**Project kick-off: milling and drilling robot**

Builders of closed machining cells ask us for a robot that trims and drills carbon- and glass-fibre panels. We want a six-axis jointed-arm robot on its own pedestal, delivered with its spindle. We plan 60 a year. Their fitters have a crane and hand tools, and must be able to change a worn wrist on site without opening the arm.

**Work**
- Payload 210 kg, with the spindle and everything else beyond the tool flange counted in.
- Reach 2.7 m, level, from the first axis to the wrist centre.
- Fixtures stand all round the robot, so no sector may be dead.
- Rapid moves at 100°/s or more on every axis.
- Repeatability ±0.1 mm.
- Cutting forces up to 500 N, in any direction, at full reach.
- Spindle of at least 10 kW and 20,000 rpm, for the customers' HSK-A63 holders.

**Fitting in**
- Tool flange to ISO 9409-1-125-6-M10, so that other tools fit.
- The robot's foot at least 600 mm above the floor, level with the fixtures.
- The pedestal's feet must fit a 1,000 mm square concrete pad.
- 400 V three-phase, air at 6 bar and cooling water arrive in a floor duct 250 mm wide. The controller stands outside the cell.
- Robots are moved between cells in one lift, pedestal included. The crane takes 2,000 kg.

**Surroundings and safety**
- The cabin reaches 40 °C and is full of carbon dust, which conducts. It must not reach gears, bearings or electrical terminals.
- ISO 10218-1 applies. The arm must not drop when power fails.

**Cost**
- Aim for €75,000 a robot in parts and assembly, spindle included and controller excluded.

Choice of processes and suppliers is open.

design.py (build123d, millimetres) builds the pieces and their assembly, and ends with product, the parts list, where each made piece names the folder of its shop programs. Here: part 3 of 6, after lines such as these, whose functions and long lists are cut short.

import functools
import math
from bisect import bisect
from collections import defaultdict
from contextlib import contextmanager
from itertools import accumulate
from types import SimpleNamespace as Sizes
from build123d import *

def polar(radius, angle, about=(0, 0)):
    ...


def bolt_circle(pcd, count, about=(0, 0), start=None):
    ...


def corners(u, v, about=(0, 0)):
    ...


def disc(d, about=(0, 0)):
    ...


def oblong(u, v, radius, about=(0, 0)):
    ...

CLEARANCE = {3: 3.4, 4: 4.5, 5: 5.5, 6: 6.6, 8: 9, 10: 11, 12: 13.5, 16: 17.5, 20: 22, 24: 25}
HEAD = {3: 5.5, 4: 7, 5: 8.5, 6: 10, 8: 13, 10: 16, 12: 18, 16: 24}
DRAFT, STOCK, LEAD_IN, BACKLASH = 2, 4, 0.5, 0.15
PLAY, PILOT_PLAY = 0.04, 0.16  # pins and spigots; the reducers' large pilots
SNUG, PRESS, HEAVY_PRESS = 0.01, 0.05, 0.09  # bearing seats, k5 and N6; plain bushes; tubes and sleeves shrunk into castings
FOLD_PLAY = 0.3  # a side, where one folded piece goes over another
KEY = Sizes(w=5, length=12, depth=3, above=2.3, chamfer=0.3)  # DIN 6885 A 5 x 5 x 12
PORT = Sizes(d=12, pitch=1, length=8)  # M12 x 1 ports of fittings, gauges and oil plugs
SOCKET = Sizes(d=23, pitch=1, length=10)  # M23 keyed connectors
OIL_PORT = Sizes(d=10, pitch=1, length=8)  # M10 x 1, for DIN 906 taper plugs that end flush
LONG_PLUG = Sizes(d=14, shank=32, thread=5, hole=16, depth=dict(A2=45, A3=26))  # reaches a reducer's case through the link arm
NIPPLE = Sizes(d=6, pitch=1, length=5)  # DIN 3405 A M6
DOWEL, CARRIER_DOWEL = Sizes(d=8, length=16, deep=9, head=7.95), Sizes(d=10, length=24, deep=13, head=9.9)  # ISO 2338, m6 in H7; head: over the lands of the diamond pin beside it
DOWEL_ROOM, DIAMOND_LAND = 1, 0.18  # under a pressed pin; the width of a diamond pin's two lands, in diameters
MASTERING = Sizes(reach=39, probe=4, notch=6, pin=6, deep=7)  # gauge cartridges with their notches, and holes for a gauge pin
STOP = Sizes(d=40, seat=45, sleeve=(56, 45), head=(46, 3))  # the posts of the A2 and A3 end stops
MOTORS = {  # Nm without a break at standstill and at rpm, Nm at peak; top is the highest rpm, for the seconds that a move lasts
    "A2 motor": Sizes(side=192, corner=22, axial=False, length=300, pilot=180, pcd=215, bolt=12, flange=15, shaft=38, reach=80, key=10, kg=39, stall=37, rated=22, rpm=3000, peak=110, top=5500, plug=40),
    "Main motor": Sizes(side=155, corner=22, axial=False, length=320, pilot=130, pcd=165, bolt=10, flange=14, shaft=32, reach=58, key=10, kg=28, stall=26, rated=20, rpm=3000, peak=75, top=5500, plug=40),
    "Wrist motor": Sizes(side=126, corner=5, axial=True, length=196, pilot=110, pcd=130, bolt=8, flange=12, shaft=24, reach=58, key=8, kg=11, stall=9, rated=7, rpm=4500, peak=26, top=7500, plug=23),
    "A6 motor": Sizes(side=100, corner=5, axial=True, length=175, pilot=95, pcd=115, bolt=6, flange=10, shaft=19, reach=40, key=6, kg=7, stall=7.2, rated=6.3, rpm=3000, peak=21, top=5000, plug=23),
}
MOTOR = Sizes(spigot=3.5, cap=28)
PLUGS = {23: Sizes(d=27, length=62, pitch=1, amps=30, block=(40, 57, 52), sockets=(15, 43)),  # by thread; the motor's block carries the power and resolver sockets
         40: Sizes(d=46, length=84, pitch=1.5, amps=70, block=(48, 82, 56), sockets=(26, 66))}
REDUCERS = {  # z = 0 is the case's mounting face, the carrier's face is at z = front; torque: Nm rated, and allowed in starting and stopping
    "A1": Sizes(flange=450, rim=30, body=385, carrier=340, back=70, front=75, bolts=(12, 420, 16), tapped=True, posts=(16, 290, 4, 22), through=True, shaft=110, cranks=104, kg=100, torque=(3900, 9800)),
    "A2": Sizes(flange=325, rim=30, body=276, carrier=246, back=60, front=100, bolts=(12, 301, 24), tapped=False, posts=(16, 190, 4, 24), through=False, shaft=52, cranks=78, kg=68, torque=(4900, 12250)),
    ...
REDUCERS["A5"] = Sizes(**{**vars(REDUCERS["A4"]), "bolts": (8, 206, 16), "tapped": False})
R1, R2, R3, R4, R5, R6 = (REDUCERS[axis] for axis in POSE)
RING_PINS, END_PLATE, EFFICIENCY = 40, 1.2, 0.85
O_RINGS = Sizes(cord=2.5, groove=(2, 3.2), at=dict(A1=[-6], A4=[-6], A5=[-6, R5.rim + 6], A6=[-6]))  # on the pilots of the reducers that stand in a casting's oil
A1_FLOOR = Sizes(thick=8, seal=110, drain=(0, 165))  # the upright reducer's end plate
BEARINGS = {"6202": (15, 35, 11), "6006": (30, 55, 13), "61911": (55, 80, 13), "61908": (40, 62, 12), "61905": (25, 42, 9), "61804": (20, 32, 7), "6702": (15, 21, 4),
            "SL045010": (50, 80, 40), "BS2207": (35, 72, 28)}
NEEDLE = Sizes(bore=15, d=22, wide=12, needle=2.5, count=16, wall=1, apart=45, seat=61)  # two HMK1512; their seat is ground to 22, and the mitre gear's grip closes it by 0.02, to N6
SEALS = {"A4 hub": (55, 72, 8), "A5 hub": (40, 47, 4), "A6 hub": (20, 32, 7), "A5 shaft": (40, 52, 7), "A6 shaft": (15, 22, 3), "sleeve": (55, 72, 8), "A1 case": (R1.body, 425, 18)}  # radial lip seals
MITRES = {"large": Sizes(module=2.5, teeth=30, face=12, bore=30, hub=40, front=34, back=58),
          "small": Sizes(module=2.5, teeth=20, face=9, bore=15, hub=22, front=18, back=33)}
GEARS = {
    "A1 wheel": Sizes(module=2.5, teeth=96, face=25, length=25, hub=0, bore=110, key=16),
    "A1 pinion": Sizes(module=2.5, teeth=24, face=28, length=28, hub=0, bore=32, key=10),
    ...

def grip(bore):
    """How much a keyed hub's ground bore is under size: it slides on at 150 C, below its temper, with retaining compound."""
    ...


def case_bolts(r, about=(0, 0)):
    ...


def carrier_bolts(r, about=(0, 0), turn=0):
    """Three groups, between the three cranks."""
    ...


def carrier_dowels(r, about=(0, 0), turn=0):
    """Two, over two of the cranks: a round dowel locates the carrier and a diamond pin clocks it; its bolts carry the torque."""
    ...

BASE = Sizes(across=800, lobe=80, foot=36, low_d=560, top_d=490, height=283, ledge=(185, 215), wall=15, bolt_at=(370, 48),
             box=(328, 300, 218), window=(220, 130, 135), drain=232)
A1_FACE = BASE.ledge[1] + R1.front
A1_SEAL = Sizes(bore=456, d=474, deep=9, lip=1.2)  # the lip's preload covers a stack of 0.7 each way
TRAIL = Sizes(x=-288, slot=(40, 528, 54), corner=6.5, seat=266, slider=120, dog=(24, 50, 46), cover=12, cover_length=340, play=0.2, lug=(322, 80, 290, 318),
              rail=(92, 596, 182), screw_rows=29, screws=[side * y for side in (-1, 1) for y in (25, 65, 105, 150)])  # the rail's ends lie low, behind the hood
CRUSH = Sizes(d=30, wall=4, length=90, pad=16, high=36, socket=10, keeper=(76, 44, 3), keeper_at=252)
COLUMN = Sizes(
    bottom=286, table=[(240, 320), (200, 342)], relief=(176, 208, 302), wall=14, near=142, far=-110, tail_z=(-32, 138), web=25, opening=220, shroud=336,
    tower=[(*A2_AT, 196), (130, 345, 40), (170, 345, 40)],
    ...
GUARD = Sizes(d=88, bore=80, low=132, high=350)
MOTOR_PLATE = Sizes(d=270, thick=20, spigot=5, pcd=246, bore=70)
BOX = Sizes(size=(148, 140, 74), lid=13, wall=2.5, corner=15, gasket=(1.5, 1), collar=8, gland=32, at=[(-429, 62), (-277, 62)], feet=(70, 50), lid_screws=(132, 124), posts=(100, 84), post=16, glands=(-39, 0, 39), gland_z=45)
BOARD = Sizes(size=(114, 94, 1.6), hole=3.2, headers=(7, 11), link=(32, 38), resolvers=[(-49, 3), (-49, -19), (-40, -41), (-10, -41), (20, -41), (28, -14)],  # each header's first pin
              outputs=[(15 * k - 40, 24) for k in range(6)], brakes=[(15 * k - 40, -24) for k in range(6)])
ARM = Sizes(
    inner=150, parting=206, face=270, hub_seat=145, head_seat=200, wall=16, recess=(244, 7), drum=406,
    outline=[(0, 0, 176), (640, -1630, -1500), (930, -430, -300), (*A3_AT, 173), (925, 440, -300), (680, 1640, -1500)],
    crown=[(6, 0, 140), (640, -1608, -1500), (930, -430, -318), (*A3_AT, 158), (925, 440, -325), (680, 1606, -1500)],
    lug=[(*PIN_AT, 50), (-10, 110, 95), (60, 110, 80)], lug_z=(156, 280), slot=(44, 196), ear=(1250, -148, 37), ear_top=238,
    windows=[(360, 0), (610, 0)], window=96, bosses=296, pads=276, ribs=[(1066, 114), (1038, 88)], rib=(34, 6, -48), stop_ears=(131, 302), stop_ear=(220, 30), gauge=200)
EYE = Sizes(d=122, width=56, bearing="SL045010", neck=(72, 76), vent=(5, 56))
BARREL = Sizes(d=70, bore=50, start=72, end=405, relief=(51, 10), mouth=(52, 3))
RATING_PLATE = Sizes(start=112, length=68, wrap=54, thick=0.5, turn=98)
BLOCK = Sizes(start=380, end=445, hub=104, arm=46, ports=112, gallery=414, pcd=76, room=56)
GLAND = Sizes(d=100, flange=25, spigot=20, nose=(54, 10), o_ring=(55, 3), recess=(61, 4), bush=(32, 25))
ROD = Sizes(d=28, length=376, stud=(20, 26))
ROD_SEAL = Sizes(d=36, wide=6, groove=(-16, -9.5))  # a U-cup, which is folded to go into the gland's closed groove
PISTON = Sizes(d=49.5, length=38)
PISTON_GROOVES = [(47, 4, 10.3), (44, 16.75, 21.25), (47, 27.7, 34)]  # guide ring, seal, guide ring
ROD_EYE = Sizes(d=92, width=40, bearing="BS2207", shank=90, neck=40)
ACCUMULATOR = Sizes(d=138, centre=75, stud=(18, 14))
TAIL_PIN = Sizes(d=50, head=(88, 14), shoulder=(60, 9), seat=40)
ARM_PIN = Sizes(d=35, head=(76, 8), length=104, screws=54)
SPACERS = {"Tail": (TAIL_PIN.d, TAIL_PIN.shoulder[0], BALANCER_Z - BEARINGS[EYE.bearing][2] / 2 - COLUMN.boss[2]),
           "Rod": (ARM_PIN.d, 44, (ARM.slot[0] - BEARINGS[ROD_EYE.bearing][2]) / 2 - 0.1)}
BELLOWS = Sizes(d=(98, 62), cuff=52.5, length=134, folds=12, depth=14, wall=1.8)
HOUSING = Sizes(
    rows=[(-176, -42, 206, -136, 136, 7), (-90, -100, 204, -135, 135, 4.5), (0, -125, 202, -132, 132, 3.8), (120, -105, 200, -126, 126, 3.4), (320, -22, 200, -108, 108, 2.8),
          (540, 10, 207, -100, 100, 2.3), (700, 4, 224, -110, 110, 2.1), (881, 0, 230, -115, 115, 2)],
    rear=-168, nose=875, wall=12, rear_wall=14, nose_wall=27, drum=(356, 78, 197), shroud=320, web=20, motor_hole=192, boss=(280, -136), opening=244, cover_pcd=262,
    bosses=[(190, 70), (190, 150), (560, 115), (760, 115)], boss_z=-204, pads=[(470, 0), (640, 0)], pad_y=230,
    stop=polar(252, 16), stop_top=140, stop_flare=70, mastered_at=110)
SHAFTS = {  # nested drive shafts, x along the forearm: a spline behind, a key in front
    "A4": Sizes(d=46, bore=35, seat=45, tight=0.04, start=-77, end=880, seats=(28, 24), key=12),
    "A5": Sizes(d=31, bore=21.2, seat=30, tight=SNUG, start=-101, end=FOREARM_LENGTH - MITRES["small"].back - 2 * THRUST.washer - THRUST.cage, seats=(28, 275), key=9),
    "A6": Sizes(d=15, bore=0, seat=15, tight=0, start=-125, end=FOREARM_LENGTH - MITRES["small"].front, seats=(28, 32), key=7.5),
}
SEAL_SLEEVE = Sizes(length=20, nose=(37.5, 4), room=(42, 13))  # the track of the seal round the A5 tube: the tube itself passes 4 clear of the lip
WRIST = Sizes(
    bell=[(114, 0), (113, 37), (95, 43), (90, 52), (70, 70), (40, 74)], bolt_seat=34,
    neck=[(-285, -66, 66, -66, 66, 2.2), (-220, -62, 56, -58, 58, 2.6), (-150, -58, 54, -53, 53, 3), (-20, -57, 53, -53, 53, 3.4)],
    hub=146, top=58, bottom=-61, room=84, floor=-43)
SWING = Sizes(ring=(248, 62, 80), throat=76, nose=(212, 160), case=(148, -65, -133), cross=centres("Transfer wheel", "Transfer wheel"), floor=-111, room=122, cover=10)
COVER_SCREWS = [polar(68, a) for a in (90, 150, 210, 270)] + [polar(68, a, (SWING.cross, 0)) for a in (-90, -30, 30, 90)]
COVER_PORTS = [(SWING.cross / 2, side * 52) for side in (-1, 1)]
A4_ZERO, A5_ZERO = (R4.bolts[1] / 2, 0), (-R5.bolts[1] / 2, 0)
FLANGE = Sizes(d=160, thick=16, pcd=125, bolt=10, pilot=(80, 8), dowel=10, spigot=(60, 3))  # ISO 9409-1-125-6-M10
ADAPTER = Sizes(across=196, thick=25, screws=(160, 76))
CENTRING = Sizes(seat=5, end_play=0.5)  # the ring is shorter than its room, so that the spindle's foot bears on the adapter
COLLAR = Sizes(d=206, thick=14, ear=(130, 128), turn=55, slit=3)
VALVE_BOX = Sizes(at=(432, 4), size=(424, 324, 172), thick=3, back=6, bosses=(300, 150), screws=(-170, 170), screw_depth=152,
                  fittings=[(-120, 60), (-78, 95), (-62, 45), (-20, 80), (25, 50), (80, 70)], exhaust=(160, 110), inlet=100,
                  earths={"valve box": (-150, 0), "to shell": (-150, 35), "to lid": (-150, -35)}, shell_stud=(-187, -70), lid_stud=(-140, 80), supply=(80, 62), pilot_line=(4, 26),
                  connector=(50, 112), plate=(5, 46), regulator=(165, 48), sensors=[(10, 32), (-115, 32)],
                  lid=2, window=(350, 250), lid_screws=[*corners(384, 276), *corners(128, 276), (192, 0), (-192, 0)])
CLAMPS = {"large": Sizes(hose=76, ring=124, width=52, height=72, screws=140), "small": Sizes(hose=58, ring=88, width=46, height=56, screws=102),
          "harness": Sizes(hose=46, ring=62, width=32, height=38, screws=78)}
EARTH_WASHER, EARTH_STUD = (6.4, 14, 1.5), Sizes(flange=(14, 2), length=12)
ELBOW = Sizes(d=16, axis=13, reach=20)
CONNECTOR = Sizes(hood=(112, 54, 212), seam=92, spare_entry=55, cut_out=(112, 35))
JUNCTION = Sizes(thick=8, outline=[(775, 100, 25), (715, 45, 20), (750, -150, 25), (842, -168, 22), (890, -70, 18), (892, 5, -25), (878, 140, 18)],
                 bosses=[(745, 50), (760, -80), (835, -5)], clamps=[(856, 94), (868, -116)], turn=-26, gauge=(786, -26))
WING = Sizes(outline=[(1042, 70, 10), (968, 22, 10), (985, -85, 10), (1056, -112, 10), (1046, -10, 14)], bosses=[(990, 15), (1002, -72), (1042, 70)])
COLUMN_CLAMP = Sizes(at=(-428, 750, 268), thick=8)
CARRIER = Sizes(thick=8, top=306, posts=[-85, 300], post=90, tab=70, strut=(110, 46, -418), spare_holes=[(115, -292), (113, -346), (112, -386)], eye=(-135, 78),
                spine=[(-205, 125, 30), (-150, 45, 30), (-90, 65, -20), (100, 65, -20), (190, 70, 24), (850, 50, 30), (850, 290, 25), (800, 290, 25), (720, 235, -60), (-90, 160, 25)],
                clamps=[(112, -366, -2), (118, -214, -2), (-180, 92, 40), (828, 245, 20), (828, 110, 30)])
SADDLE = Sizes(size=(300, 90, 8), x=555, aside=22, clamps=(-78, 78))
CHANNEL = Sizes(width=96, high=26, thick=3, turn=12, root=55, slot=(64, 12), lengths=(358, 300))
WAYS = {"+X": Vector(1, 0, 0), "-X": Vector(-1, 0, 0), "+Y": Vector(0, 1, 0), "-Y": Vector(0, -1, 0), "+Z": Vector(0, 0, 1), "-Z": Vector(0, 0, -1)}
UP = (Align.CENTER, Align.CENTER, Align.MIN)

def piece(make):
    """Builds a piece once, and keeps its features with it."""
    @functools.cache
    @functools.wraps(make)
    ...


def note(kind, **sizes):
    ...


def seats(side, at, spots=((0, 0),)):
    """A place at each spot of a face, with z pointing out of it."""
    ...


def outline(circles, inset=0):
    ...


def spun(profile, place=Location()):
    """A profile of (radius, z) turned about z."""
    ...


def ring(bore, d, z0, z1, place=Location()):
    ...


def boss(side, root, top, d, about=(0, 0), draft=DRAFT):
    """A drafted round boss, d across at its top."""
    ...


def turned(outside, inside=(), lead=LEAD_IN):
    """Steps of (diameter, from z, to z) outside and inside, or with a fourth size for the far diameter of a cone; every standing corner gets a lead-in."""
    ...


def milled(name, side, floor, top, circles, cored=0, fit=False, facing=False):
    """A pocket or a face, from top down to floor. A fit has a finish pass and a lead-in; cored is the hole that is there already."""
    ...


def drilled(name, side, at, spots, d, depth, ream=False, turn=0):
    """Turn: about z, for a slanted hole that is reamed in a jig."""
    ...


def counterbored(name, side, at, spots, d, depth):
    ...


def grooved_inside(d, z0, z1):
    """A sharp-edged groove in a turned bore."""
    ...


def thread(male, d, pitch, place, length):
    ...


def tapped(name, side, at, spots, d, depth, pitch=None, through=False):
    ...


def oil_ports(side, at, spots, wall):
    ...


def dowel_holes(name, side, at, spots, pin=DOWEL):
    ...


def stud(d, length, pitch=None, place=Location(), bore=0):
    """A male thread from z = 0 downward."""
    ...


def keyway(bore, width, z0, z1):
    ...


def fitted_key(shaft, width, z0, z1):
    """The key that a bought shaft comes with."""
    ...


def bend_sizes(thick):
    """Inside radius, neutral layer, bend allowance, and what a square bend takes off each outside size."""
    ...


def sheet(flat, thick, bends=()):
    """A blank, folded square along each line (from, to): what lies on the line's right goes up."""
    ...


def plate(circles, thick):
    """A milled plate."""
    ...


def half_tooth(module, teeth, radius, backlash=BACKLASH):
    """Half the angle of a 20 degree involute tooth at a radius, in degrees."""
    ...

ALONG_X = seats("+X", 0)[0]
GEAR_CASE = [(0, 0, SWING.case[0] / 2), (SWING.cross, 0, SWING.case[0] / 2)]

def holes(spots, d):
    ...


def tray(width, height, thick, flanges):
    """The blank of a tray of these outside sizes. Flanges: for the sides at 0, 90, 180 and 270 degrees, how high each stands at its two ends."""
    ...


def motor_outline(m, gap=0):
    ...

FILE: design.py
@piece
def make_wrist_cover():
    with BuildPart() as cover:
        plate(GEAR_CASE, SWING.cover)
        chamfer(cover.edges().group_by(Axis.Z)[-1], 2)
        note("chamfer", side="+Z", at=SWING.cover, circles=GEAR_CASE, size=2)
        drilled("cover screws", "+Z", SWING.cover, COVER_SCREWS, CLEARANCE[5], SWING.cover + 1)
        counterbored("screw heads", "+Z", SWING.cover, COVER_SCREWS, 9, 5.5)
        oil_ports("+Z", SWING.cover, COVER_PORTS, SWING.cover)
    return cover.part


@piece
def make_tool_flange():
    top = FLANGE.thick
    with BuildPart() as flange:
        turned([(FLANGE.spigot[0] - PILOT_PLAY, -FLANGE.spigot[1], 0), (FLANGE.d - PLAY, 0, top)], [(30, -FLANGE.spigot[1], top - FLANGE.pilot[1]), (FLANGE.pilot[0], top - FLANGE.pilot[1], top)])
        drilled("carrier bolts", "+Z", top, carrier_bolts(R6), CLEARANCE[8], top + 1)
        counterbored("bolt heads", "+Z", top, carrier_bolts(R6), 14, 8.5)
        tapped("tool screws", "+Z", top, bolt_circle(FLANGE.pcd, 6), FLANGE.bolt, top, through=True)
        drilled("dowel", "+Z", top, [(FLANGE.pcd / 2, 0)], FLANGE.dowel, 10, ream=True)
        drilled("carrier dowels", "+Z", top, carrier_dowels(R6), DOWEL.d, top + 1, ream=True)
        drilled("mastering hole", "+Y", FLANGE.d / 2, [(0, top / 2)], MASTERING.pin, MASTERING.deep, ream=True, turn=COLLAR.turn)
    return flange.part

@piece
def make_spindle_adapter():
    top, corner = ADAPTER.thick, 6
    with BuildPart() as adapter:
        plate([(*p, corner) for p in bolt_circle((ADAPTER.across - 2 * corner) / math.cos(math.pi / 8), 8)], top)
        drilled("flange screws", "+Z", top, bolt_circle(FLANGE.pcd, 6), CLEARANCE[10], top + 1)
        counterbored("screw heads", "+Z", top, bolt_circle(FLANGE.pcd, 6), 18, 10.5)
        drilled("dowel", "+Z", top, [(FLANGE.pcd / 2, 0)], FLANGE.dowel, top + 1, ream=True)
        tapped("spindle screws", "+Z", top, corners(*ADAPTER.screws), 10, top, through=True)
        milled("centring ring seat", "+Z", -0.5, top, disc(FLANGE.pilot[0]), fit=True)
    return adapter.part


@piece
def make_centring_ring():
    length = FLANGE.pilot[1] + ADAPTER.thick + CENTRING.seat - CENTRING.end_play
    with BuildPart() as centring:
        turned([(FLANGE.pilot[0] - PLAY, 0, length)], [(FLANGE.pilot[0] - 16, 0, length)])
    return centring.part


# ---- End stops: they are met about 2 degrees past the controller's limits, and are renewed after a crash
@piece
def make_stop_post():
    (_, long), (head, high) = STOP.sleeve, STOP.head
    with BuildPart() as post:
        turned([(STOP.d + HEAVY_PRESS, -STOP.seat, long), (head, long, long + high)], lead=1)
    return post.part


@piece
def make_trailing_stop():
    """Seen from the side: a slider, and the dog that stands on it."""
    (wide, _, deep), (thick, long, high) = TRAIL.slot, TRAIL.dog
    wide, foot, half = wide - 2 * TRAIL.play, deep - 2 * TRAIL.play, TRAIL.slider / 2
    flank = [(half - 2, 2, 2), (half - 2, foot - 2, 2), (long / 2 + 11, foot + 11, -11), (long / 2 - 4, deep + high - 4, 4)]
    with BuildPart() as stop:
        plate(flank + [(-u, v, r) for u, v, r in flank[::-1]], wide)
        for side, top, floor in (("+Z", wide, (wide + thick) / 2), ("-Z", 0, (wide - thick) / 2)):
            milled("cheek of the dog", side, floor, top, oblong(TRAIL.slider + 24, high + 12, 11, (0, foot + high / 2 + 6)))
    return stop.part


@piece
def make_crush_tube():
    with BuildPart() as tube:
        with BuildSketch():
            Circle(CRUSH.d / 2)
            Circle(CRUSH.d / 2 - CRUSH.wall, mode=Mode.SUBTRACT)
        extrude(amount=CRUSH.length)
    return tube.part


@piece
def make_stop_cover():
    """One of the two strips, either side of the dog, that keep the slider down."""
    with BuildPart() as cover:
        with BuildSketch() as flat:
            with Locations((TRAIL.dog[0] / 2 + 2 * TRAIL.play, 0)):
                RectangleRounded(BASE.box[0] + TRAIL.x - TRAIL.dog[0] / 2 - 1, TRAIL.cover_length, 4, align=(Align.MIN, Align.CENTER))
        sheet(flat, TRAIL.cover)
        drilled("cover screws", "+Z", TRAIL.cover, [(TRAIL.screw_rows, y) for y in TRAIL.screws], CLEARANCE[10], TRAIL.cover + 1)
    return cover.part


@piece
def make_buffer_keeper():
    with BuildPart() as keeper:
        with BuildSketch() as flat:
            RectangleRounded(*CRUSH.keeper[:2], 6)
            holes(pair(2 * TRAIL.screw_rows), CLEARANCE[6])
        sheet(flat, CRUSH.keeper[2])
    return keeper.part


# ---- Counterbalance
def eye_seat(eye, side):
    """A bearing's seat with its shoulder, and the way from a grease nipple to the groove in its outer ring."""
    _, seat, wide = BEARINGS[eye.bearing]
    rim = sum(WAYS[side]) * eye.d / 2
    milled("bearing seat", "+Z", (eye.width - wide) / 2, eye.width, disc(seat - SNUG), fit=True)
    milled("shoulder", "+Z", -0.5, (eye.width - wide) / 2, disc(seat - 6))
    drilled("grease way", side, rim, [(0, eye.width / 2)], 3, (eye.d - seat) / 2 + 1)
    tapped("grease nipple", side, rim, [(0, eye.width / 2)], NIPPLE.d, NIPPLE.length + 1.5)


@piece
def make_spacer(end):
    pin, d, long = SPACERS[end]
    with BuildPart() as spacer:
        turned([(d, 0, long)], [(pin + 0.2, 0, long)])
    return spacer.part


@piece
def make_balancer_eye():
    (neck, wide), (vent, vent_x) = EYE.neck, EYE.vent
    with BuildPart() as eye:
        plate([(0, 0, EYE.d / 2), (neck - 5, 5 - wide / 2, 5), (neck - 5, wide / 2 - 5, 5)], EYE.width)
        eye_seat(EYE, "-Y")
        drilled("vent", "+X", neck, [(0, EYE.width / 2)], vent, neck - vent_x)  # lets the room behind the piston breathe
        drilled("vent outlet", "-Z", 0, [(vent_x, 0)], vent + 1, EYE.width / 2 + vent)
    return eye.part


@piece
def make_balancer_barrel():
    """The bore is honed after welding: it is relieved at the eye, for the stones to run out, and has a cone at its mouth that leads the piston's seal in."""
    length, socket, (relief, run_out), (mouth, cone) = BARREL.end - BARREL.start, BARREL.end - BLOCK.start, BARREL.relief, BARREL.mouth
    with BuildPart() as barrel:
        turned([(BARREL.d, 0, length - socket), (BARREL.d - 4.1, length - socket, length)],
               [(relief, 0, run_out), (BARREL.bore, run_out, length - cone), (BARREL.bore, length - cone, length, mouth)])
    return barrel.part


@piece
def make_balancer_head():
    long, half = BLOCK.end - BLOCK.start, BLOCK.arm / 2
    reach, waist = BLOCK.ports + half, half + 21
    arm = [(waist + 22, -waist, -20), (reach - 6, 6 - half, 6), (reach - 6, half - 6, 6), (waist + 22, waist, -20), (0, 0, BLOCK.hub / 2)]
    gallery = BLOCK.gallery - BLOCK.start
    with BuildPart() as head:
        plate(arm + [(-u, -v, r) for u, v, r in arm], long)
        milled("O-ring recess", "+Z", long - GLAND.recess[1], long, disc(GLAND.recess[0]), fit=True)
        milled("oil room", "+Z", -0.5, long, disc(BLOCK.room - 2))  # wider than the barrel, so that the piston's seal passes the galleries untouched
        milled("gland seat", "+Z", long - GLAND.spigot - 1, long - GLAND.recess[1], disc(BLOCK.room))
        tapped("gland screws", "+Z", long, bolt_circle(BLOCK.pcd, 4), 10, 20)
        milled("barrel socket", "-Z", BARREL.end - BLOCK.start, 0, disc(BARREL.d - 4), BARREL.bore)
        drilled("oil ways", "-Z", 0, bolt_circle(2 * BLOCK.ports, 2, start=0), 10, gallery)
        tapped("accumulator ports", "-Z", 0, bolt_circle(2 * BLOCK.ports, 2, start=0), ACCUMULATOR.stud[0], 17, 1.5)
        for side, way in (("+X", 1), ("-X", -1)):
            drilled("oil gallery", side, way * reach, [(0, gallery)], 10, reach - BARREL.bore / 2 + 2)
            tapped("gauge and plug ports", side, way * reach, [(0, gallery)], PORT.d, 11, PORT.pitch)
        drilled("relief way", "+Y", BLOCK.hub / 2, [(0, gallery)], 6, (BLOCK.hub - BARREL.bore) / 2)
        tapped("burst disc port", "+Y", BLOCK.hub / 2, [(0, gallery)], PORT.d, 11, PORT.pitch)
    return head.part


@piece
def make_balancer_gland():
    end = GLAND.flange + GLAND.nose[1]
    with BuildPart() as gland:
        turned([(BLOCK.room - PLAY, -GLAND.spigot, 0), (GLAND.d, 0, GLAND.flange), (GLAND.nose[0], GLAND.flange, end)],
               [(ROD.d + 0.4, -GLAND.spigot, end - GLAND.bush[1]), (GLAND.bush[0], end - GLAND.bush[1], end)])
        grooved_inside(ROD_SEAL.d, *ROD_SEAL.groove)
        drilled("gland screws", "+Z", GLAND.flange, bolt_circle(BLOCK.pcd, 4), CLEARANCE[10], GLAND.flange + 1)
        counterbored("screw heads", "+Z", GLAND.flange, bolt_circle(BLOCK.pcd, 4), 17, 10.5)
    return gland.part


@piece
def make_balancer_rod():
    d, long = ROD.stud
    relief = (d - 2.4, 4)
    with BuildPart() as rod:
        turned([(d, -long, -relief[1]), (relief[0], -relief[1], 0), (ROD.d, 0, ROD.length), (relief[0], ROD.length, ROD.length + relief[1]), (d, ROD.length + relief[1], ROD.length + long)], lead=1)
        thread(True, d, 1.5, Pos(0, 0, -relief[1]), long - relief[1])
        thread(True, d, 1.5, Pos(0, 0, ROD.length + relief[1]) * Rot(180, 0, 0), long - relief[1])
    return rod.part


@piece
def make_balancer_piston():
    d, long = PISTON.d, PISTON.length
    edges = [2, *[z for _, z0, z1 in PISTON_GROOVES for z in (z0, z1)], long - 2]
    lands = [(d - 2, 0, 2, d), *[(d, z0, z1) for z0, z1 in zip(edges[::2], edges[1::2])], (d, long - 2, long, d - 2)]
    with BuildPart() as piston:
        turned(sorted(lands + PISTON_GROOVES, key=lambda each: each[1]), lead=0)
        tapped("rod", "+Z", PISTON.length, [(0, 0)], ROD.stud[0], ROD.stud[1] + 2.5, 1.5)  # blind, so that no oil passes along the thread
    return piston.part


@piece
def make_rod_eye():
    half = ROD_EYE.neck / 2
    with BuildPart() as eye:
        plate([(0, 0, ROD_EYE.d / 2), (3 - ROD_EYE.shank, half - 3, 3), (3 - ROD_EYE.shank, 3 - half, 3)], ROD_EYE.width)
        eye_seat(ROD_EYE, "+Y")
        tapped("rod", "-X", -ROD_EYE.shank, [(0, ROD_EYE.width / 2)], ROD.stud[0], ROD.stud[1] + 4, 1.5)
    return eye.part


@piece
def make_tail_pin():
    """Its screw clamps the bearing's inner ring and the spacer between its shoulder and the column."""
    (head, high), (shoulder, long) = TAIL_PIN.head, TAIL_PIN.shoulder
    length = long + BEARINGS[EYE.bearing][2] + SPACERS["Tail"][2] + TAIL_PIN.seat - 0.5
    with BuildPart() as pin:
        turned([(TAIL_PIN.d - PLAY / 2, -length, -long), (shoulder, -long, 0), (head, 0, high)], [(CLEARANCE[10], -length, high - 11), (17, high - 11, high)])
    return pin.part


@piece
def make_arm_pin():
    head, high = ARM_PIN.head
    with BuildPart() as pin:
        turned([(ARM_PIN.d - PLAY / 2, -ARM_PIN.length, 0), (head, 0, high)])
        drilled("pin screws", "+Z", high, bolt_circle(ARM_PIN.screws, 2, start=-48), CLEARANCE[8], high + 1)
    return pin.part


# ---- Boxes and the resolver board
BOX_GLANDS = [(y, BOX.gland_z) for y in BOX.glands]


def box_room():
    """The room inside a junction box, between its corner posts."""
    with BuildSketch(mode=Mode.PRIVATE) as room:
        Rectangle(BOX.size[0] - 2 * BOX.wall, BOX.size[1] - 2 * BOX.wall)
        with Locations(*corners(*BOX.size[:2])):
            RectangleRounded(2 * BOX.corner, 2 * BOX.corner, 5, mode=Mode.SUBTRACT)
    return room.sketch


@piece
def make_box_gasket():
    room = box_room()
    with BuildPart() as gasket:
        with BuildSketch() as flat:
            RectangleRounded(*BOX.size[:2], 4)
            add(room, mode=Mode.SUBTRACT)
            holes(corners(*BOX.lid_screws), BOX.collar)
        sheet(flat, BOX.gasket[0])
    return gasket.part


@piece
def make_junction_box():
    (long, wide, high), wall = BOX.size, BOX.wall
    with BuildPart() as box:
        with BuildSketch():
            RectangleRounded(long, wide, 4)
        extrude(amount=high)
        extrude(Pos(0, 0, wall) * box_room(), high, mode=Mode.SUBTRACT)
        with Locations(*corners(*BOX.posts)):
            Cylinder(4, BOX.post, align=UP)
        drilled("box screws", "-Z", 0, corners(*BOX.feet), CLEARANCE[6], wall)
        drilled("board screws", "+Z", BOX.post, corners(*BOX.posts), 2.3, 10)
        drilled("lid screws", "+Z", high, corners(*BOX.lid_screws), 3.3, 18)
        counterbored("cable glands", "+Y", wide / 2, BOX_GLANDS, BOX.gland + 0.5, wall)
    return box.part


@piece
def make_junction_box_lid():
    long, wide, _ = BOX.size
    with BuildPart() as lid:
        with BuildSketch():
            RectangleRounded(long, wide, 4)
        extrude(amount=BOX.lid)
        chamfer(lid.edges().group_by(Axis.Z)[-1], 1)
        extrude(box_room(), BOX.lid - BOX.wall, mode=Mode.SUBTRACT)
        with Locations(*[(*p, -BOX.gasket[1]) for p in corners(*BOX.lid_screws)]):  # collars that limit the gasket's squeeze
            Cylinder(BOX.collar / 2, BOX.gasket[1], align=UP)
        with Locations(*[(*p, BOX.lid) for p in corners(*BOX.lid_screws)]):
            CounterBoreHole(CLEARANCE[4] / 2, 4, 4.5)
    return lid.part


@piece
def make_board():
    with BuildPart() as board:
        with BuildSketch():
            Rectangle(*BOARD.size[:2])
            holes(corners(*BOX.posts), BOARD.hole)
        extrude(amount=BOARD.size[2])
    return board.part


CONNECTOR_SCREWS, SIDE_PLATE, SIDE_PLATE_SCREWS, BLOCK_SCREWS = (130, 32), (122, 66, 5), 90, 36
SIDE_PLATE_SLOT = (38, 20, 30, 14)


def pair(apart, about=(0, 0), turn=0):
    return bolt_circle(apart, 2, about, turn)


@piece
def make_valve_box():  # its corner seams are welded and dressed, and are drawn open
    (long, wide, deep), thick = VALVE_BOX.size, VALVE_BOX.thick
    blank = tray(long, wide, thick, {side: (deep, deep) for side in (0, 90, 180, 270)})
    units = [VALVE_BOX.regulator, *VALVE_BOX.sensors]
    with BuildPart() as box:
        with BuildSketch() as flat:
            Polygon(*blank.points, align=None)
            holes([blank.on(side, x, VALVE_BOX.screw_depth) for side in (90, 270) for x in VALVE_BOX.screws], 7)
            with Locations(blank.on(270, *VALVE_BOX.connector)):
                RectangleRounded(*CONNECTOR.cut_out, 5, mode=Mode.SUBTRACT)
            holes([blank.on(180, 0, VALVE_BOX.inlet)], 48)
            holes([blank.on(90, -x, z) for x, z in units], 24)  # for their tubes and leads
            RectangleRounded(*VALVE_BOX.window, 20, mode=Mode.SUBTRACT)  # under the lid
        sheet(flat, thick, blank.bends)
        tapped("air fittings", "+X", long / 2, [*VALVE_BOX.fittings, VALVE_BOX.pilot_line], PORT.d, thick, PORT.pitch, through=True)
        tapped("air supply", "+Y", wide / 2, [VALVE_BOX.supply], PORT.d, thick, PORT.pitch, through=True)
        tapped("exhaust filter", "-Y", -wide / 2, [VALVE_BOX.exhaust], PORT.d, thick, PORT.pitch, through=True)
        tapped("lid screws", "-Z", 0, VALVE_BOX.lid_screws, 4, thick, through=True)
        drilled("connector and plate screws", "-Y", -wide / 2, corners(*CONNECTOR_SCREWS, VALVE_BOX.connector) + pair(SIDE_PLATE_SCREWS, VALVE_BOX.plate), CLEARANCE[5], thick + 1)
        drilled("regulator and sensor screws", "+Y", wide / 2, [p for at in units for p in pair(BLOCK_SCREWS, at)], CLEARANCE[5], thick + 1)
    return box.part


@piece
def make_valve_box_lid():
    with BuildPart() as lid:
        with BuildSketch() as flat:
            RectangleRounded(*VALVE_BOX.size[:2], 3)
            holes(VALVE_BOX.lid_screws, CLEARANCE[4])
        sheet(flat, VALVE_BOX.lid)
    return lid.part


@piece
def make_valve_box_gasket():
    """Lies on the flat of the box's rim, inside its bends."""
    long, wide, _ = VALVE_BOX.size
    with BuildPart() as gasket:
        with BuildSketch() as flat:
            RectangleRounded(long - 16, wide - 16, 8)
            RectangleRounded(*VALVE_BOX.window, 20, mode=Mode.SUBTRACT)
            holes(VALVE_BOX.lid_screws, CLEARANCE[4])
        sheet(flat, BOX.gasket[0])
    return gasket.part


VALVES_AT, VALVE_SCREWS = [(20, 70), (20, -70)], 200


@piece
def make_valve_box_back():
    (long, wide, deep), thick = VALVE_BOX.size, VALVE_BOX.back
    wide -= 2 * (VALVE_BOX.thick + FOLD_PLAY)
    blank = tray(long - 2 * VALVE_BOX.thick - 1, wide, thick, {side: (36, 36) for side in (90, 270)})
    with BuildPart() as back:
        with BuildSketch() as flat:
            Polygon(*blank.points, align=None)
            holes(corners(*VALVE_BOX.bosses), CLEARANCE[8])
        sheet(flat, thick, blank.bends)
        tapped("valve screws", "+Z", thick, [p for at in VALVES_AT for p in pair(VALVE_SCREWS, at)], 5, thick, through=True)
        tapped("earth screws", "+Z", thick, list(VALVE_BOX.earths.values()), 6, thick, through=True)
        for side, way in (("+Y", 1), ("-Y", -1)):
            tapped("box screws", side, way * wide / 2, [(x, deep - VALVE_BOX.screw_depth) for x in VALVE_BOX.screws], 6, thick, through=True)
    return back.part


@piece
def make_side_plate():
    with BuildPart() as cover:
        with BuildSketch() as flat:
            RectangleRounded(*SIDE_PLATE[:2], 6)
            holes(pair(SIDE_PLATE_SCREWS), CLEARANCE[5])
            with Locations(SIDE_PLATE_SLOT[:2]):
                SlotOverall(*SIDE_PLATE_SLOT[2:], mode=Mode.SUBTRACT)
        sheet(flat, SIDE_PLATE[2])
    return cover.part


# ---- Hose brackets
SMALL, LARGE = CLAMPS["small"], CLAMPS["large"]


@piece
def make_junction_plate():
    with BuildPart() as junction:
        with BuildSketch() as flat:
            add(outline(JUNCTION.outline))
            holes(JUNCTION.bosses, CLEARANCE[8])
        sheet(flat, JUNCTION.thick)
        tapped("clamp screws", "+Z", JUNCTION.thick, [p for at in JUNCTION.clamps for p in pair(SMALL.screws, at, JUNCTION.turn + 90)], 8, JUNCTION.thick, through=True)
        tapped("gauge", "+Z", JUNCTION.thick, [JUNCTION.gauge], PORT.d, JUNCTION.thick, PORT.pitch, through=True)
    return junction.part


@piece
def make_wing_plate():
    with BuildPart() as wing:
        with BuildSketch() as flat:
            add(outline(WING.outline))
            holes(WING.bosses, CLEARANCE[8])
        sheet(flat, JUNCTION.thick)
    return wing.part


@piece
def make_column_bracket():
    """Flat against the column's side, in the column's x and y; its shelf folds outward."""
    (x, y, z), thick = COLUMN_CLAMP.at, COLUMN_CLAMP.thick
    bend = bend_sizes(thick)
    line = y - LARGE.height - bend.setback
    (left, low), (right, _) = COLUMN.bracket_screws
    shelf, half = line - bend.setback + z - COLUMN.near, LARGE.screws / 2 + 16
    with BuildPart() as bracket:
        with BuildSketch() as flat:
            Polygon((left - 16, low - 18), (right + 16, low - 18), (right + 16, line + 30), (x + half, shelf + 28), (x - half, shelf + 28), (x - half, shelf - 28), (left - 16, line + 30), align=None)
            fillet(flat.vertices(), 6)
            holes(COLUMN.bracket_screws, CLEARANCE[8])
        sheet(flat, thick, [((right + 16, line), (left - 16, line))])
        tapped("clamp screws", "+Y", y - LARGE.height, pair(LARGE.screws, (x, z - COLUMN.near)), 8, thick, through=True)
    return bracket.part


CHANNEL_SCREWS = 34


@piece
def make_hose_carrier():
    """In the arm housing's x and y, on its far side; the tabs on its two posts fold toward the housing."""
    thick, bend, half = CARRIER.thick, bend_sizes(CARRIER.thick), CARRIER.post / 2
    line, (strut, wide, low) = CARRIER.top - bend.setback, CARRIER.strut
    with BuildPart() as carrier:
        with BuildSketch() as flat:
            add(outline(CARRIER.spine))
            with Locations(*[(x, 150) for x in CARRIER.posts]):
                Rectangle(CARRIER.post, line - bend.setback + CARRIER.tab - 150, align=(Align.CENTER, Align.MIN))
            add(outline([(strut, low, wide / 2), (strut + 20, 120, wide / 2)]))
            holes(HOUSING.bosses, CLEARANCE[10])
            holes(CARRIER.spare_holes, 8)
            holes([CARRIER.eye], 14)
        sheet(flat, thick, [((x + half, line), (x - half, line)) for x in CARRIER.posts])
        tapped("clamp screws", "+Z", thick, [p for x, y, turn in CARRIER.clamps for p in pair(SMALL.screws, (x, y), turn + 90)], 8, thick, through=True)
        tapped("harness clamp screws", "+Z", thick, pair(CLAMPS["harness"].screws, CARRIER.clamps[1][:2], 90), 8, thick, through=True)
        tapped("channel screws", "+Y", CARRIER.top, [p for x in CARRIER.posts for p in pair(CHANNEL_SCREWS, (x, CARRIER.tab - 25), -CHANNEL.turn)], 8, thick, through=True)
    return carrier.part


@piece
def make_hose_channel(length):
    blank = tray(CHANNEL.width, length, CHANNEL.thick, {side: (CHANNEL.high,) * 2 for side in (0, 180)})
    with BuildPart() as channel:
        with BuildSketch() as flat:
            Polygon(*blank.points, align=None)
            holes(pair(CHANNEL_SCREWS, (0, length / 2 - CHANNEL.root)), CLEARANCE[8])
            with Locations((0, CHANNEL.root - length / 2)):
                SlotOverall(*CHANNEL.slot, rotation=90, mode=Mode.SUBTRACT)
        sheet(flat, CHANNEL.thick, blank.bends)
    return channel.part


@piece
def make_hose_saddle():
    long, wide, thick = SADDLE.size
    with BuildPart() as saddle:
        with BuildSketch() as flat:
            RectangleRounded(long, wide, 15)
            holes([(x - SADDLE.x, -SADDLE.aside) for x, _ in HOUSING.pads], CLEARANCE[8])
        sheet(flat, thick)
        tapped("clamp screws", "+Z", thick, [p for x in SADDLE.clamps for p in pair(SMALL.screws, (x, SADDLE.aside))], 8, thick, through=True)
    return saddle.part


@piece
def make_hose_collar():
    """A slit ring on the tool flange's rim; its ear carries a hose clamp."""
    (long, reach), top, radius = COLLAR.ear, COLLAR.thick, COLLAR.d / 2
    with BuildPart() as collar:
        plate([(0, 0, radius), (reach - 6, 6 - long / 2, 6), (reach - 6, long / 2 - 6, 6), (0, 0, radius), (-radius - 6, 36, -11), (-radius - 12, 20, 4), (-radius - 12, -20, 4), (-radius - 6, -36, -11)], top)
        milled("bore", "+Z", -0.5, top, disc(FLANGE.d), fit=True)
        milled("slit", "+Z", -0.5, top, [(-radius - 22, 0, COLLAR.slit / 2), (3 - FLANGE.d / 2, 0, COLLAR.slit / 2)])
        counterbored("pinch screw head", "+Y", 32, [(-radius - 8, top / 2)], 11, 12)
        drilled("pinch screw", "+Y", 20, [(-radius - 8, top / 2)], CLEARANCE[6], 19)
        tapped("pinch screw", "+Y", -COLLAR.slit / 2, [(-radius - 8, top / 2)], 6, 25, through=True)
        tapped("hose clamp screws", "+X", reach, pair(SMALL.screws, (0, top / 2)), 8, 18)
        drilled("mastering pin", "+Y", radius, [(0, top / 2)], CLEARANCE[MASTERING.pin], radius - FLANGE.d / 2 + 1)
    return collar.part


# ---- Bought units
@piece
def make_cap_screw(d, length):
    with BuildPart() as screw:
        Cylinder(HEAD[d] / 2, d, align=UP)
        add(ring(0, d, -length, 0))
        with BuildSketch(Plane.XY.offset(d)):
            RegularPolygon(0.42 * d, 6, major_radius=False)
        extrude(amount=-0.55 * d, mode=Mode.SUBTRACT)
    return screw.part


@piece
def make_tapping_screw(d, length):
    with BuildPart() as screw:
        add(spun([(0, -length), (0.1 * d, -length), (d / 2, 0.8 * d - length), (d / 2, 0), (0.95 * d, 0), (0.95 * d, 0.48 * d), (0.62 * d, 0.83 * d), (0, 0.83 * d)]))
    return screw.part


@piece
def make_hexagon(across, high, d, length=0, pitch=None):
    """A hexagon bolt, or without a length a nut."""
    with BuildPart() as hexagon:
        with BuildSketch():
            RegularPolygon(across / 2, 6, major_radius=False)
        extrude(amount=high)
        add(ring(0, d, -length, high), mode=Mode.ADD if length else Mode.SUBTRACT)
        if pitch:
            thread(False, d, pitch, Pos(0, 0, high), high)
    return hexagon.part


@piece
def make_ring(bore, d, length, start=0):
    """Washers, pins, bushes, seals and sealed bearings."""
    with BuildPart() as plain:
        add(ring(bore, d, start, start + length))
    return plain.part


@piece
def make_diamond_pin(d, head, length):
    """A round shank, and a head that is relieved along x and bears on two lands."""
    land = DIAMOND_LAND * d
    with BuildPart() as pin:
        Cylinder(d / 2, length / 2, align=UP)
        with BuildSketch(Plane.XY.offset(length / 2)):
            flank = [(land / 2, -d / 2), (d / 3, 0), (land / 2, d / 2)]
            Polygon(*flank, *[(-x, -y) for x, y in flank], align=None)
            Circle(head / 2, mode=Mode.INTERSECT)
        extrude(amount=length / 2)
        add(spun([(d / 2 - 2 * LEAD_IN, length), (d / 2, length - 2 * LEAD_IN), (d / 2, length)]), mode=Mode.SUBTRACT)
    return pin.part


@piece
def make_bearing_ring(name, outer):
    bore, d, wide = BEARINGS[name]
    race = bore + (d - bore) * 0.42
    with BuildPart() as bearing:
        add(ring(race + PLAY, d, 0, wide) if outer else ring(bore, race, 0, wide))
        add(ring(race - 1, race + min(4, (d - bore) / 3) + PLAY * outer, wide / 3 - PLAY * outer, 2 * wide / 3 + PLAY * outer), mode=Mode.SUBTRACT if outer else Mode.ADD)
    return bearing.part


@piece
def make_needle_cup():
    with BuildPart() as cup:
        Cylinder(NEEDLE.d / 2 + SNUG, NEEDLE.wide)  # over size, as it is before pressing
        fillet(cup.edges().filter_by(GeomType.CIRCLE), 0.8 * NEEDLE.wall)  # drawn and rolled over
        Cylinder(NEEDLE.d / 2 - NEEDLE.wall, NEEDLE.wide - 2 * NEEDLE.wall, mode=Mode.SUBTRACT)
        Cylinder(NEEDLE.bore / 2 + 0.2 * NEEDLE.needle, NEEDLE.wide, mode=Mode.SUBTRACT)  # the lips keep the cage in
    return Pos(0, 0, NEEDLE.wide / 2) * cup.part


@piece
def make_needle_cage():
    middle, room = (NEEDLE.bore + NEEDLE.needle) / 2, NEEDLE.wide - 2 * NEEDLE.wall
    with BuildPart() as cage:
        Cylinder(middle + 0.25 * NEEDLE.needle, room - 0.2)
        Cylinder(middle - 0.2 * NEEDLE.needle, room, mode=Mode.SUBTRACT)
        with PolarLocations(middle, NEEDLE.count):
            Cylinder(NEEDLE.needle / 2 - 0.01, room - 0.4 * NEEDLE.needle - 0.6)
    return Pos(0, 0, NEEDLE.wide / 2) * cage.part


@piece
def make_o_ring(bore, cord):
    with BuildPart() as o_ring:
        Torus((bore + cord) / 2, cord / 2)
    return o_ring.part


@piece
def make_shaft_seal(shaft, d, wide):
    """Its back is at z = 0; the rubber rim, and the lip, which faces the oil, are drawn as they stand free."""
    r, rim, wall = shaft / 2, d / 2 + 0.1, wide / 4
    with BuildPart() as seal:
        add(spun([(r + 0.3, 0), (rim, 0), (rim, wide), (rim - wall, wide), (rim - wall, wall), (r + 1.2, wall), (r + 0.8, 0.85 * wide), (r + 0.1, 0.85 * wide), (r - 0.2, 0.7 * wide), (r + 0.3, wall)]))
    return seal.part


@piece
def make_face_seal():
    """A ring in the base's rim; its thin lip leans toward the oil and bears on the column's underside."""
    r, rim, top = A1_SEAL.bore / 2, A1_SEAL.d / 2, A1_SEAL.deep + COLUMN.bottom - BASE.height + A1_SEAL.lip
    with BuildPart() as seal:
        add(spun([(r, 0), (rim, 0), (rim, 8), (rim - 2, 8), (rim - 2, 4), (r + 1, top), (r, top - 0.8), (rim - 3.5, 3), (r, 3)]))
    return seal.part


@piece
def make_rating_plate():
    """Bent to the balancer's barrel."""
    with BuildPart() as label:
        with BuildSketch(Plane.XZ.rotated((0, 0, -RATING_PLATE.wrap / 2))):
            with Locations((BARREL.d / 2, 0)):
                Rectangle(RATING_PLATE.thick, RATING_PLATE.length, align=Align.MIN)
        revolve(axis=Axis.Z, revolution_arc=RATING_PLATE.wrap)
    return label.part


@piece
def make_buffer_pad():
    """Its socket, toward -y, centres a crush tube in the slot."""
    with BuildPart() as pad:
        with BuildSketch():
            RectangleRounded(TRAIL.slot[0] + 0.4, CRUSH.pad, TRAIL.corner + 0.2)
        extrude(amount=CRUSH.high)
        counterbored("socket", "-Y", -CRUSH.pad / 2, [(0, CRUSH.high / 2)], CRUSH.d - 0.4, CRUSH.socket)
    return pad.part


@piece
def make_socket_plug(length, shank):
    with BuildPart() as plug:
        stud(OIL_PORT.d, length, OIL_PORT.pitch)
        if shank:
            Cylinder(LONG_PLUG.d / 2, shank, align=UP)
        with BuildSketch(Plane.XY.offset(shank)):
            RegularPolygon(2.5, 6, major_radius=False)
        extrude(amount=-4, mode=Mode.SUBTRACT)
    return plug.part


@piece
def make_gauge_cartridge():
    """A spring holds the probe 1 mm off the other link; the mastering gauge pushes it into the notch."""
    with BuildPart() as cartridge:
        with BuildSketch():
            RegularPolygon(19 / 2, 6, major_radius=False)
        extrude(amount=5)
        stud(PORT.d, PORT.length, PORT.pitch)
        add([ring(0, 14, 5, 11), ring(0, MASTERING.probe, 1 - MASTERING.reach, 0)])
    return cartridge.part


@piece
def make_earth_stud():
    d, high = EARTH_STUD.flange
    with BuildPart() as post:
        add(ring(0, d, -high, 0))
        stud(6, EARTH_STUD.length, place=Rot(180, 0, 0))
    return post.part


@piece
def make_tube_elbow():
    """Its tube leaves toward +x."""
    with BuildPart() as elbow:
        with BuildSketch():
            RegularPolygon(ELBOW.d / 2 + 0.5, 6, major_radius=False)
        extrude(amount=4)
        stud(PORT.d, PORT.length, PORT.pitch)
        branch = Pos(0, 0, ELBOW.axis) * ALONG_X
        add([ring(0, ELBOW.d, 0, ELBOW.axis + ELBOW.d / 2), ring(0, ELBOW.d - 2, 0, ELBOW.reach, branch)])
        add([ring(0, 7, -PORT.length, ELBOW.axis + 4), ring(0, 6, 0, ELBOW.reach, branch)], mode=Mode.SUBTRACT)
    return elbow.part


@piece
def make_grommet(bore, d, length, flange):
    with BuildPart() as grommet:
        add([ring(bore, d, -length, 0), ring(bore, flange[0], 0, flange[1])])
    return grommet.part


@piece
def make_key():
    with BuildPart() as key:
        with BuildSketch():
            SlotOverall(KEY.length, KEY.w)
        extrude(amount=KEY.w)
        chamfer(key.edges().filter_by(Axis.Z, reverse=True), KEY.chamfer)
    return key.part


@piece
def make_mitre_gear(size):
    """Straight teeth on a 45 degree cone, whose apex is the origin."""
    g = MITRES[size]
    pitch, spur = g.module * g.teeth / 2, g.teeth * math.sqrt(2)
    cone = pitch * math.sqrt(2)
    heights = [g.module * h for h in (-1.25, -0.5, 0, 0.5, 1)]
    flank = [(math.tan(math.pi / 4 + math.atan(h / cone)), half_tooth(g.module, spur, cone + h) * math.sqrt(2)) for h in heights]
    teeth = [(r, 360 * k / g.teeth + way * a) for k in range(g.teeth) for way in (-1, 1) for r, a in flank[::-way]]
    across = lambda distance, h: ((distance + h) / math.sqrt(2), (distance - h) / math.sqrt(2))
    toe, deep, bore = cone - g.face, 1.25 * g.module + 2, g.bore - grip(g.bore)
    with BuildPart() as gear:
        loft([Face(Wire.make_polygon([(*polar(r * z, a), z) for r, a in teeth])) for z in (10, g.back + 1)], ruled=True)
        add(spun([(bore / 2, g.front), (toe * math.sqrt(2) - g.front, g.front), across(toe, 4), across(cone, 4), across(cone, -deep),
                  (g.hub / 2, across(cone, -deep)[1]), (g.hub / 2, g.back), (bore / 2, g.back)]), mode=Mode.INTERSECT)
        keyway(g.bore, KEY.w, 0, g.back)
    return gear.part


def motor_rooms(m):
    """Along a motor's shaft: its two bearings, magnets, brake and resolver."""
    return Sizes(bearings=(-16, 3 - m.length), magnets=(0.3 * m.length - m.length, -24), brake=(18 - m.length, 0.3 * m.length - m.length - 4), resolver=(-m.length - 18, -m.length - 2), bore=0.56 * m.side)

@piece
def make_motor_stator(name):
    m = MOTORS[name]
    rooms, (wide, high, long), square = motor_rooms(m), PLUGS[m.plug].block, motor_outline(m)
    with BuildPart() as stator:
        extrude(square, -m.length)
        Cylinder((m.pilot - PLAY) / 2, MOTOR.spigot, align=UP)
        add(boss("-Z", -m.length, -m.length - MOTOR.cap, 0.76 * m.side, draft=5))
        with Locations((0, -m.side / 2, -m.length)):
            Box(wide, high, long, align=(Align.CENTER, Align.MAX, Align.MIN))
        for place, d in zip(motor_sockets(m), (m.plug, SOCKET.d)):
            stud(d, SOCKET.length, PLUGS[d].pitch, place * Rot(180, 0, 0))
        for side, way in (("+X", 1), ("-X", -1)) * m.axial:
            add([ring(7, 12, -1.5, 0, place) for place in seats(side, way * m.side / 2, pair(m.side - 32, (0, -m.flange / 2 - 1)))], mode=Mode.SUBTRACT)  # the sunk screws of its jacket
        for place in seats("+Z", 0, bolt_circle(m.pcd, 4)):
            add([ring(0, CLEARANCE[m.bolt], -m.flange, 0, place), ring(0, HEAD[m.bolt] + 2, -m.length - MOTOR.cap, -m.flange, place)], mode=Mode.SUBTRACT)
        add([ring(0, m.shaft + 2, rooms.resolver[0], MOTOR.spigot), ring(0, rooms.bore, rooms.brake[0], rooms.magnets[1] + 2), ring(0, 52, -m.length - MOTOR.cap, rooms.resolver[1]),
             *[ring(0, m.shaft + 24, z, z + 12) for z in rooms.bearings]], mode=Mode.SUBTRACT)
    return stator.part


def motor_sockets(m):
    (wide, _, long), outs = PLUGS[m.plug].block, PLUGS[m.plug].sockets
    return seats("+Z", long - m.length, [(0, -m.side / 2 - out) for out in outs]) if m.axial else seats("+X", wide / 2, [(-m.side / 2 - out, long / 2 - m.length) for out in outs])


@piece
def make_motor_rotor(name):
    m = MOTORS[name]
    rooms = motor_rooms(m)
    with BuildPart() as rotor:
        add([ring(0, m.shaft, rooms.resolver[0], m.reach), ring(0, rooms.bore - 2, *rooms.magnets), ring(0, m.shaft + 1.5, rooms.bearings[1] + 12, rooms.bearings[0])])
        fitted_key(m.shaft, m.key, m.reach - min(0.4 * m.reach + 4, 30), m.reach - 2)
    return rotor.part


def reducer_rooms(r):
    """Along a reducer: planets at the back, then the carrier's rear plate, the two cycloid discs, and its front plate."""
    z = [-r.back + (r.back + r.front) * share for share in (0.2, 0.37, 0.67)]
    return Sizes(rear=z[0], discs=z[1], front=z[2], race=r.carrier + 0.6 * (r.body - r.carrier), wide=round((r.back + r.front) / 9), mouth=r.front - 7, crank=0.11 * r.carrier,
                 post=1.35 * r.posts[0], posts=carrier_bolts(r))


@piece
def make_reducer_case(axis):
    r = REDUCERS[axis]
    rooms, d = reducer_rooms(r), r.bolts[0]
    pins = (r.carrier + rooms.race) / 2
    with BuildPart() as case:
        add([ring(rooms.race, r.body - PILOT_PLAY, -r.back, rooms.mouth), ring(rooms.race, r.flange, 0, r.rim)])
        with BuildSketch(Plane.XY.offset(rooms.discs)):
            Circle(rooms.race / 2 + 1)
            Circle(pins / 2, mode=Mode.SUBTRACT)
            with PolarLocations(pins / 2, RING_PINS):
                Circle((rooms.race - pins) / 2 - 0.5)
        extrude(amount=rooms.front - rooms.discs)
        if r.tapped:
            tapped("case bolts", "-Z", 0, case_bolts(r), d, r.rim, through=True)
        else:
            drilled("case bolts", "+Z", r.rim, case_bolts(r), CLEARANCE[d], r.rim)
        if axis == "A1":  # the lead-in of its seal track
            add(spun([(r.body / 2 - 1.5, rooms.mouth), (r.body / 2, rooms.mouth - 4), (r.body / 2, rooms.mouth)]), mode=Mode.SUBTRACT)
        if axis == "A6":
            counterbored("bolt heads", "+Z", r.rim, case_bolts(r), HEAD[d] + 1, d + 1)
        if axis in LONG_PLUG.depth:
            counterbored("oil port", "+Y", r.body / 2, [(0, -LONG_PLUG.depth[axis])], LONG_PLUG.hole, 0.5)
            oil_ports("+Y", r.body / 2 - 0.5, [(0, -LONG_PLUG.depth[axis])], (r.body - rooms.race) / 2)
        if axis in ("A4", "A5"):
            drilled("mastering pin", "+Z", r.rim, [dict(A4=A4_ZERO, A5=A5_ZERO)[axis]], CLEARANCE[MASTERING.pin], r.rim)
        for z in O_RINGS.at.get(axis, ()):
            add(ring(r.body - 2 * O_RINGS.groove[0], r.body, z - O_RINGS.groove[1] / 2, z + O_RINGS.groove[1] / 2), mode=Mode.SUBTRACT)
    return case.part


@piece
def make_reducer_carrier(axis):
    r = REDUCERS[axis]
    rooms, d = reducer_rooms(r), r.posts[0]
    with BuildPart() as carrier:
        add([ring(r.shaft + PLAY, r.carrier, rooms.rear, rooms.discs - rooms.wide), ring(r.shaft + PLAY, r.carrier - 3, rooms.rear, rooms.discs),
             ring(r.shaft + PLAY, r.carrier - 3, rooms.front, r.front), ring(r.shaft + PLAY, r.carrier - PILOT_PLAY, rooms.front + rooms.wide, r.front),
             *[ring(0, rooms.post, rooms.discs, rooms.front, Pos(*at)) for at in rooms.posts]])
        add([ring(0, rooms.crank, rooms.rear, rooms.front + 6, Pos(*at)) for at in bolt_circle(2 * r.cranks, 3, start=0)], mode=Mode.SUBTRACT)
        if r.through:
            drilled("carrier bolts", "+Z", r.front, rooms.posts, CLEARANCE[d], r.front + r.back)
        else:
            tapped("carrier bolts", "+Z", r.front, rooms.posts, d, 2 * d)
        if axis == "A3":
            motor = MOTORS["Main motor"]
            counterbored("motor pilot", "+Z", r.front, [(0, 0)], motor.pilot, 4)
            tapped("motor screws", "+Z", r.front, bolt_circle(motor.pcd, 4), motor.bolt, 20)
        if axis == "A6":
            counterbored("flange pilot", "+Z", r.front, [(0, 0)], FLANGE.spigot[0], FLANGE.spigot[1] + 1)
        if axis not in ("A1", "A2"):
            dowel_holes("dowels", "+Z", r.front, carrier_dowels(r), DOWEL if axis == "A6" else CARRIER_DOWEL)
    return carrier.part


@piece
def make_reducer_discs(axis):
    """The two cycloid discs on their three cranks, with the planets; lobes and teeth are left off"""
    r = REDUCERS[axis]
    rooms = reducer_rooms(r)
    wide = (rooms.front - rooms.discs) / 2
    with BuildPart() as stage:
        for z in (rooms.discs, rooms.discs + wide):
            with BuildSketch(Plane.XY.offset(z + 0.5)):
                Circle(r.carrier / 2)
                Circle(r.shaft / 2 + 4, mode=Mode.SUBTRACT)
                holes(rooms.posts, rooms.post + 2)
            extrude(amount=wide - 1)
        for at in bolt_circle(2 * r.cranks, 3, start=0):
            add([ring(0, rooms.crank, 2 - r.back, rooms.front + 6, Pos(*at)), ring(0, 2 * r.cranks - r.shaft - 7, 2 - r.back, rooms.rear - 1, Pos(*at))])
    return stage.part


@piece
def make_reducer_end_plate(axis):
    """Shuts the case's oil room behind the planets."""
    r = REDUCERS[axis]
    rooms = reducer_rooms(r)
    with BuildPart() as cover:
        with BuildSketch(Plane.XY.offset(END_PLATE - r.back)):
            Circle(rooms.race / 2)
            if axis not in ("A2", "A3"):
                Circle((A1_FLOOR.seal if axis == "A1" else r.shaft) / 2, mode=Mode.SUBTRACT)
            if r.through:
                holes(rooms.posts, HEAD[r.posts[0]] + 2)
        extrude(amount=-A1_FLOOR.thick if axis == "A1" else -END_PLATE)
        if axis == "A1":
            oil_ports("-Z", END_PLATE - r.back - A1_FLOOR.thick, [A1_FLOOR.drain], A1_FLOOR.thick)
        if axis == "A6":
            drilled("oil ways", "-Z", -r.back, bolt_circle(r.shaft + 18, 3), 8, END_PLATE)
    return cover.part


A2_MOTOR_Z = COLUMN.far - MOTOR_PLATE.thick
A1_WHEEL_Y = A1_FACE + 6


@piece
def make_reducer_input(axis):
    r = REDUCERS[axis]
    rooms, wheel, large, small = reducer_rooms(r), GEARS["A1 wheel"], MITRES["large"], MITRES["small"]
    end = dict(A1=A1_WHEEL_Y - BASE.ledge[1] + wheel.length, A2=ARM.hub_seat - A2_MOTOR_Z - 6, A3=r.front - 5, A4=r.front, A5=r.front + WRIST.top - large.back, A6=r.front - 10)[axis]
    shoulder = SWING.cross + small.back - SWING.nose[1] if axis == "A6" else END_PLATE + 0.3 - r.back
    with BuildPart() as pinion:
        add([ring(0, r.shaft, rooms.rear - 1, end), ring(0, r.shaft + 6, shoulder, rooms.rear - PLAY), ring(0, r.shaft + 6, rooms.discs + PLAY, rooms.discs + 4)])
        if axis == "A1":
            add(ring(0, GUARD.d + 4, -r.back, end), mode=Mode.SUBTRACT)
            fitted_key(r.shaft, wheel.key, end - wheel.length + 1, end - 1)
        elif axis in ("A2", "A3"):
            motor = MOTORS["A2 motor" if axis == "A2" else "Main motor"]
            add(ring(0, motor.shaft, end - motor.reach, end), mode=Mode.SUBTRACT)
            keyway(motor.shaft, motor.key, end - motor.reach, end)
        elif axis == "A4":
            tube, (_, seal, wide), (room, deep) = SHAFTS["A4"], SEALS["A5 shaft"], SEAL_SLEEVE.room
            add([ring(0, tube.seat, end - tube.seats[1], end), ring(0, tube.bore, -r.back, end), ring(0, room, -r.back, deep - r.back), ring(0, seal, -r.back, wide + 2 - r.back)], mode=Mode.SUBTRACT)
            keyway(tube.seat, KEY.w, end - tube.seats[1], end)
        elif axis == "A5":
            add(ring(0, large.bore, end, end + large.back - large.front))
            fitted_key(large.bore, KEY.w, end + 3, end + 3 + KEY.length)
        else:
            tip = SWING.cross + small.front - SWING.nose[1]
            add(ring(0, small.bore, tip, 0))
            fitted_key(small.bore, KEY.w, tip + 1, tip + 1 + KEY.length)
    return pinion.part


@piece
def make_plug(d):
    r, long = PLUGS[d].d / 2, PLUGS[d].length
    with BuildPart() as plug:
        add(spun([(0, 0), (r, 0), (r, 16), (r - 1.5, 17), (r - 1.5, 22), (r - 0.5, 23), (r - 0.5, long - 14), (0.75 * r, long - 10), (0.75 * r, long), (0, long)]))
        add(ring(0, d, 0, SOCKET.length + 2), mode=Mode.SUBTRACT)
        thread(False, d, PLUGS[d].pitch, Rot(180, 0, 0), SOCKET.length + 2)
    return plug.part


@piece
def make_fitting(d, pitch, length, across, hexagon, steps, bore=0):
    """Screwed-in parts: a thread, a hexagon, and round steps of (diameter, length)."""
    with BuildPart() as fitting:
        with BuildSketch():
            RegularPolygon(across / 2, 6, major_radius=False)
        extrude(amount=hexagon)
        stud(d, length, pitch)
        for (step, _), z0, z1 in zip(steps, ends := list(accumulate([hexagon, *[long for _, long in steps]])), ends[1:]):
            add(ring(0, step, z0, z1))
        if bore:
            add(ring(0, bore, -length, ends[-1]), mode=Mode.SUBTRACT)
    return fitting.part


@piece
def make_accumulator():
    radius, centre = ACCUMULATOR.d / 2, ACCUMULATOR.centre
    with BuildPart() as accumulator:
        with Locations((0, 0, centre)):
            Sphere(radius)
        add([ring(0, 36, 0, 12), ring(0, ACCUMULATOR.d + 1, centre + 8, centre + 16), ring(0, 30, centre, centre + radius + 10), ring(0, 20, centre, centre + radius + 24)])
        stud(*ACCUMULATOR.stud, 1.5)
        with Locations((0, 0, centre)):
            Sphere(radius - 7, mode=Mode.SUBTRACT)
        add(ring(0, 10, -ACCUMULATOR.stud[1], centre), mode=Mode.SUBTRACT)
    return accumulator.part


@piece
def make_bellows():
    (large, small), steps, wall, end = BELLOWS.d, 2 * BELLOWS.folds, BELLOWS.wall, BELLOWS.length
    folds = [((large + (small - large) * k / steps) / 2 - BELLOWS.depth * (k % 2), 8 + (end - 12) * k / steps) for k in range(steps + 1)]
    cuff, rod = BELLOWS.cuff / 2, ROD.d / 2 - 0.4
    line = [(cuff + 5, 0), (cuff + 5, 2), (large / 2, 2), *folds, (small / 2, end), (rod, end)]
    inner = [(cuff, 0), (cuff, 6), (large / 2 - wall, 6), *[(r - wall, z) for r, z in folds], (small / 2 - wall, end - 3), (rod, end - 3)]
    with BuildPart() as bellows:
        add(spun(line + inner[::-1]))
    return bellows.part
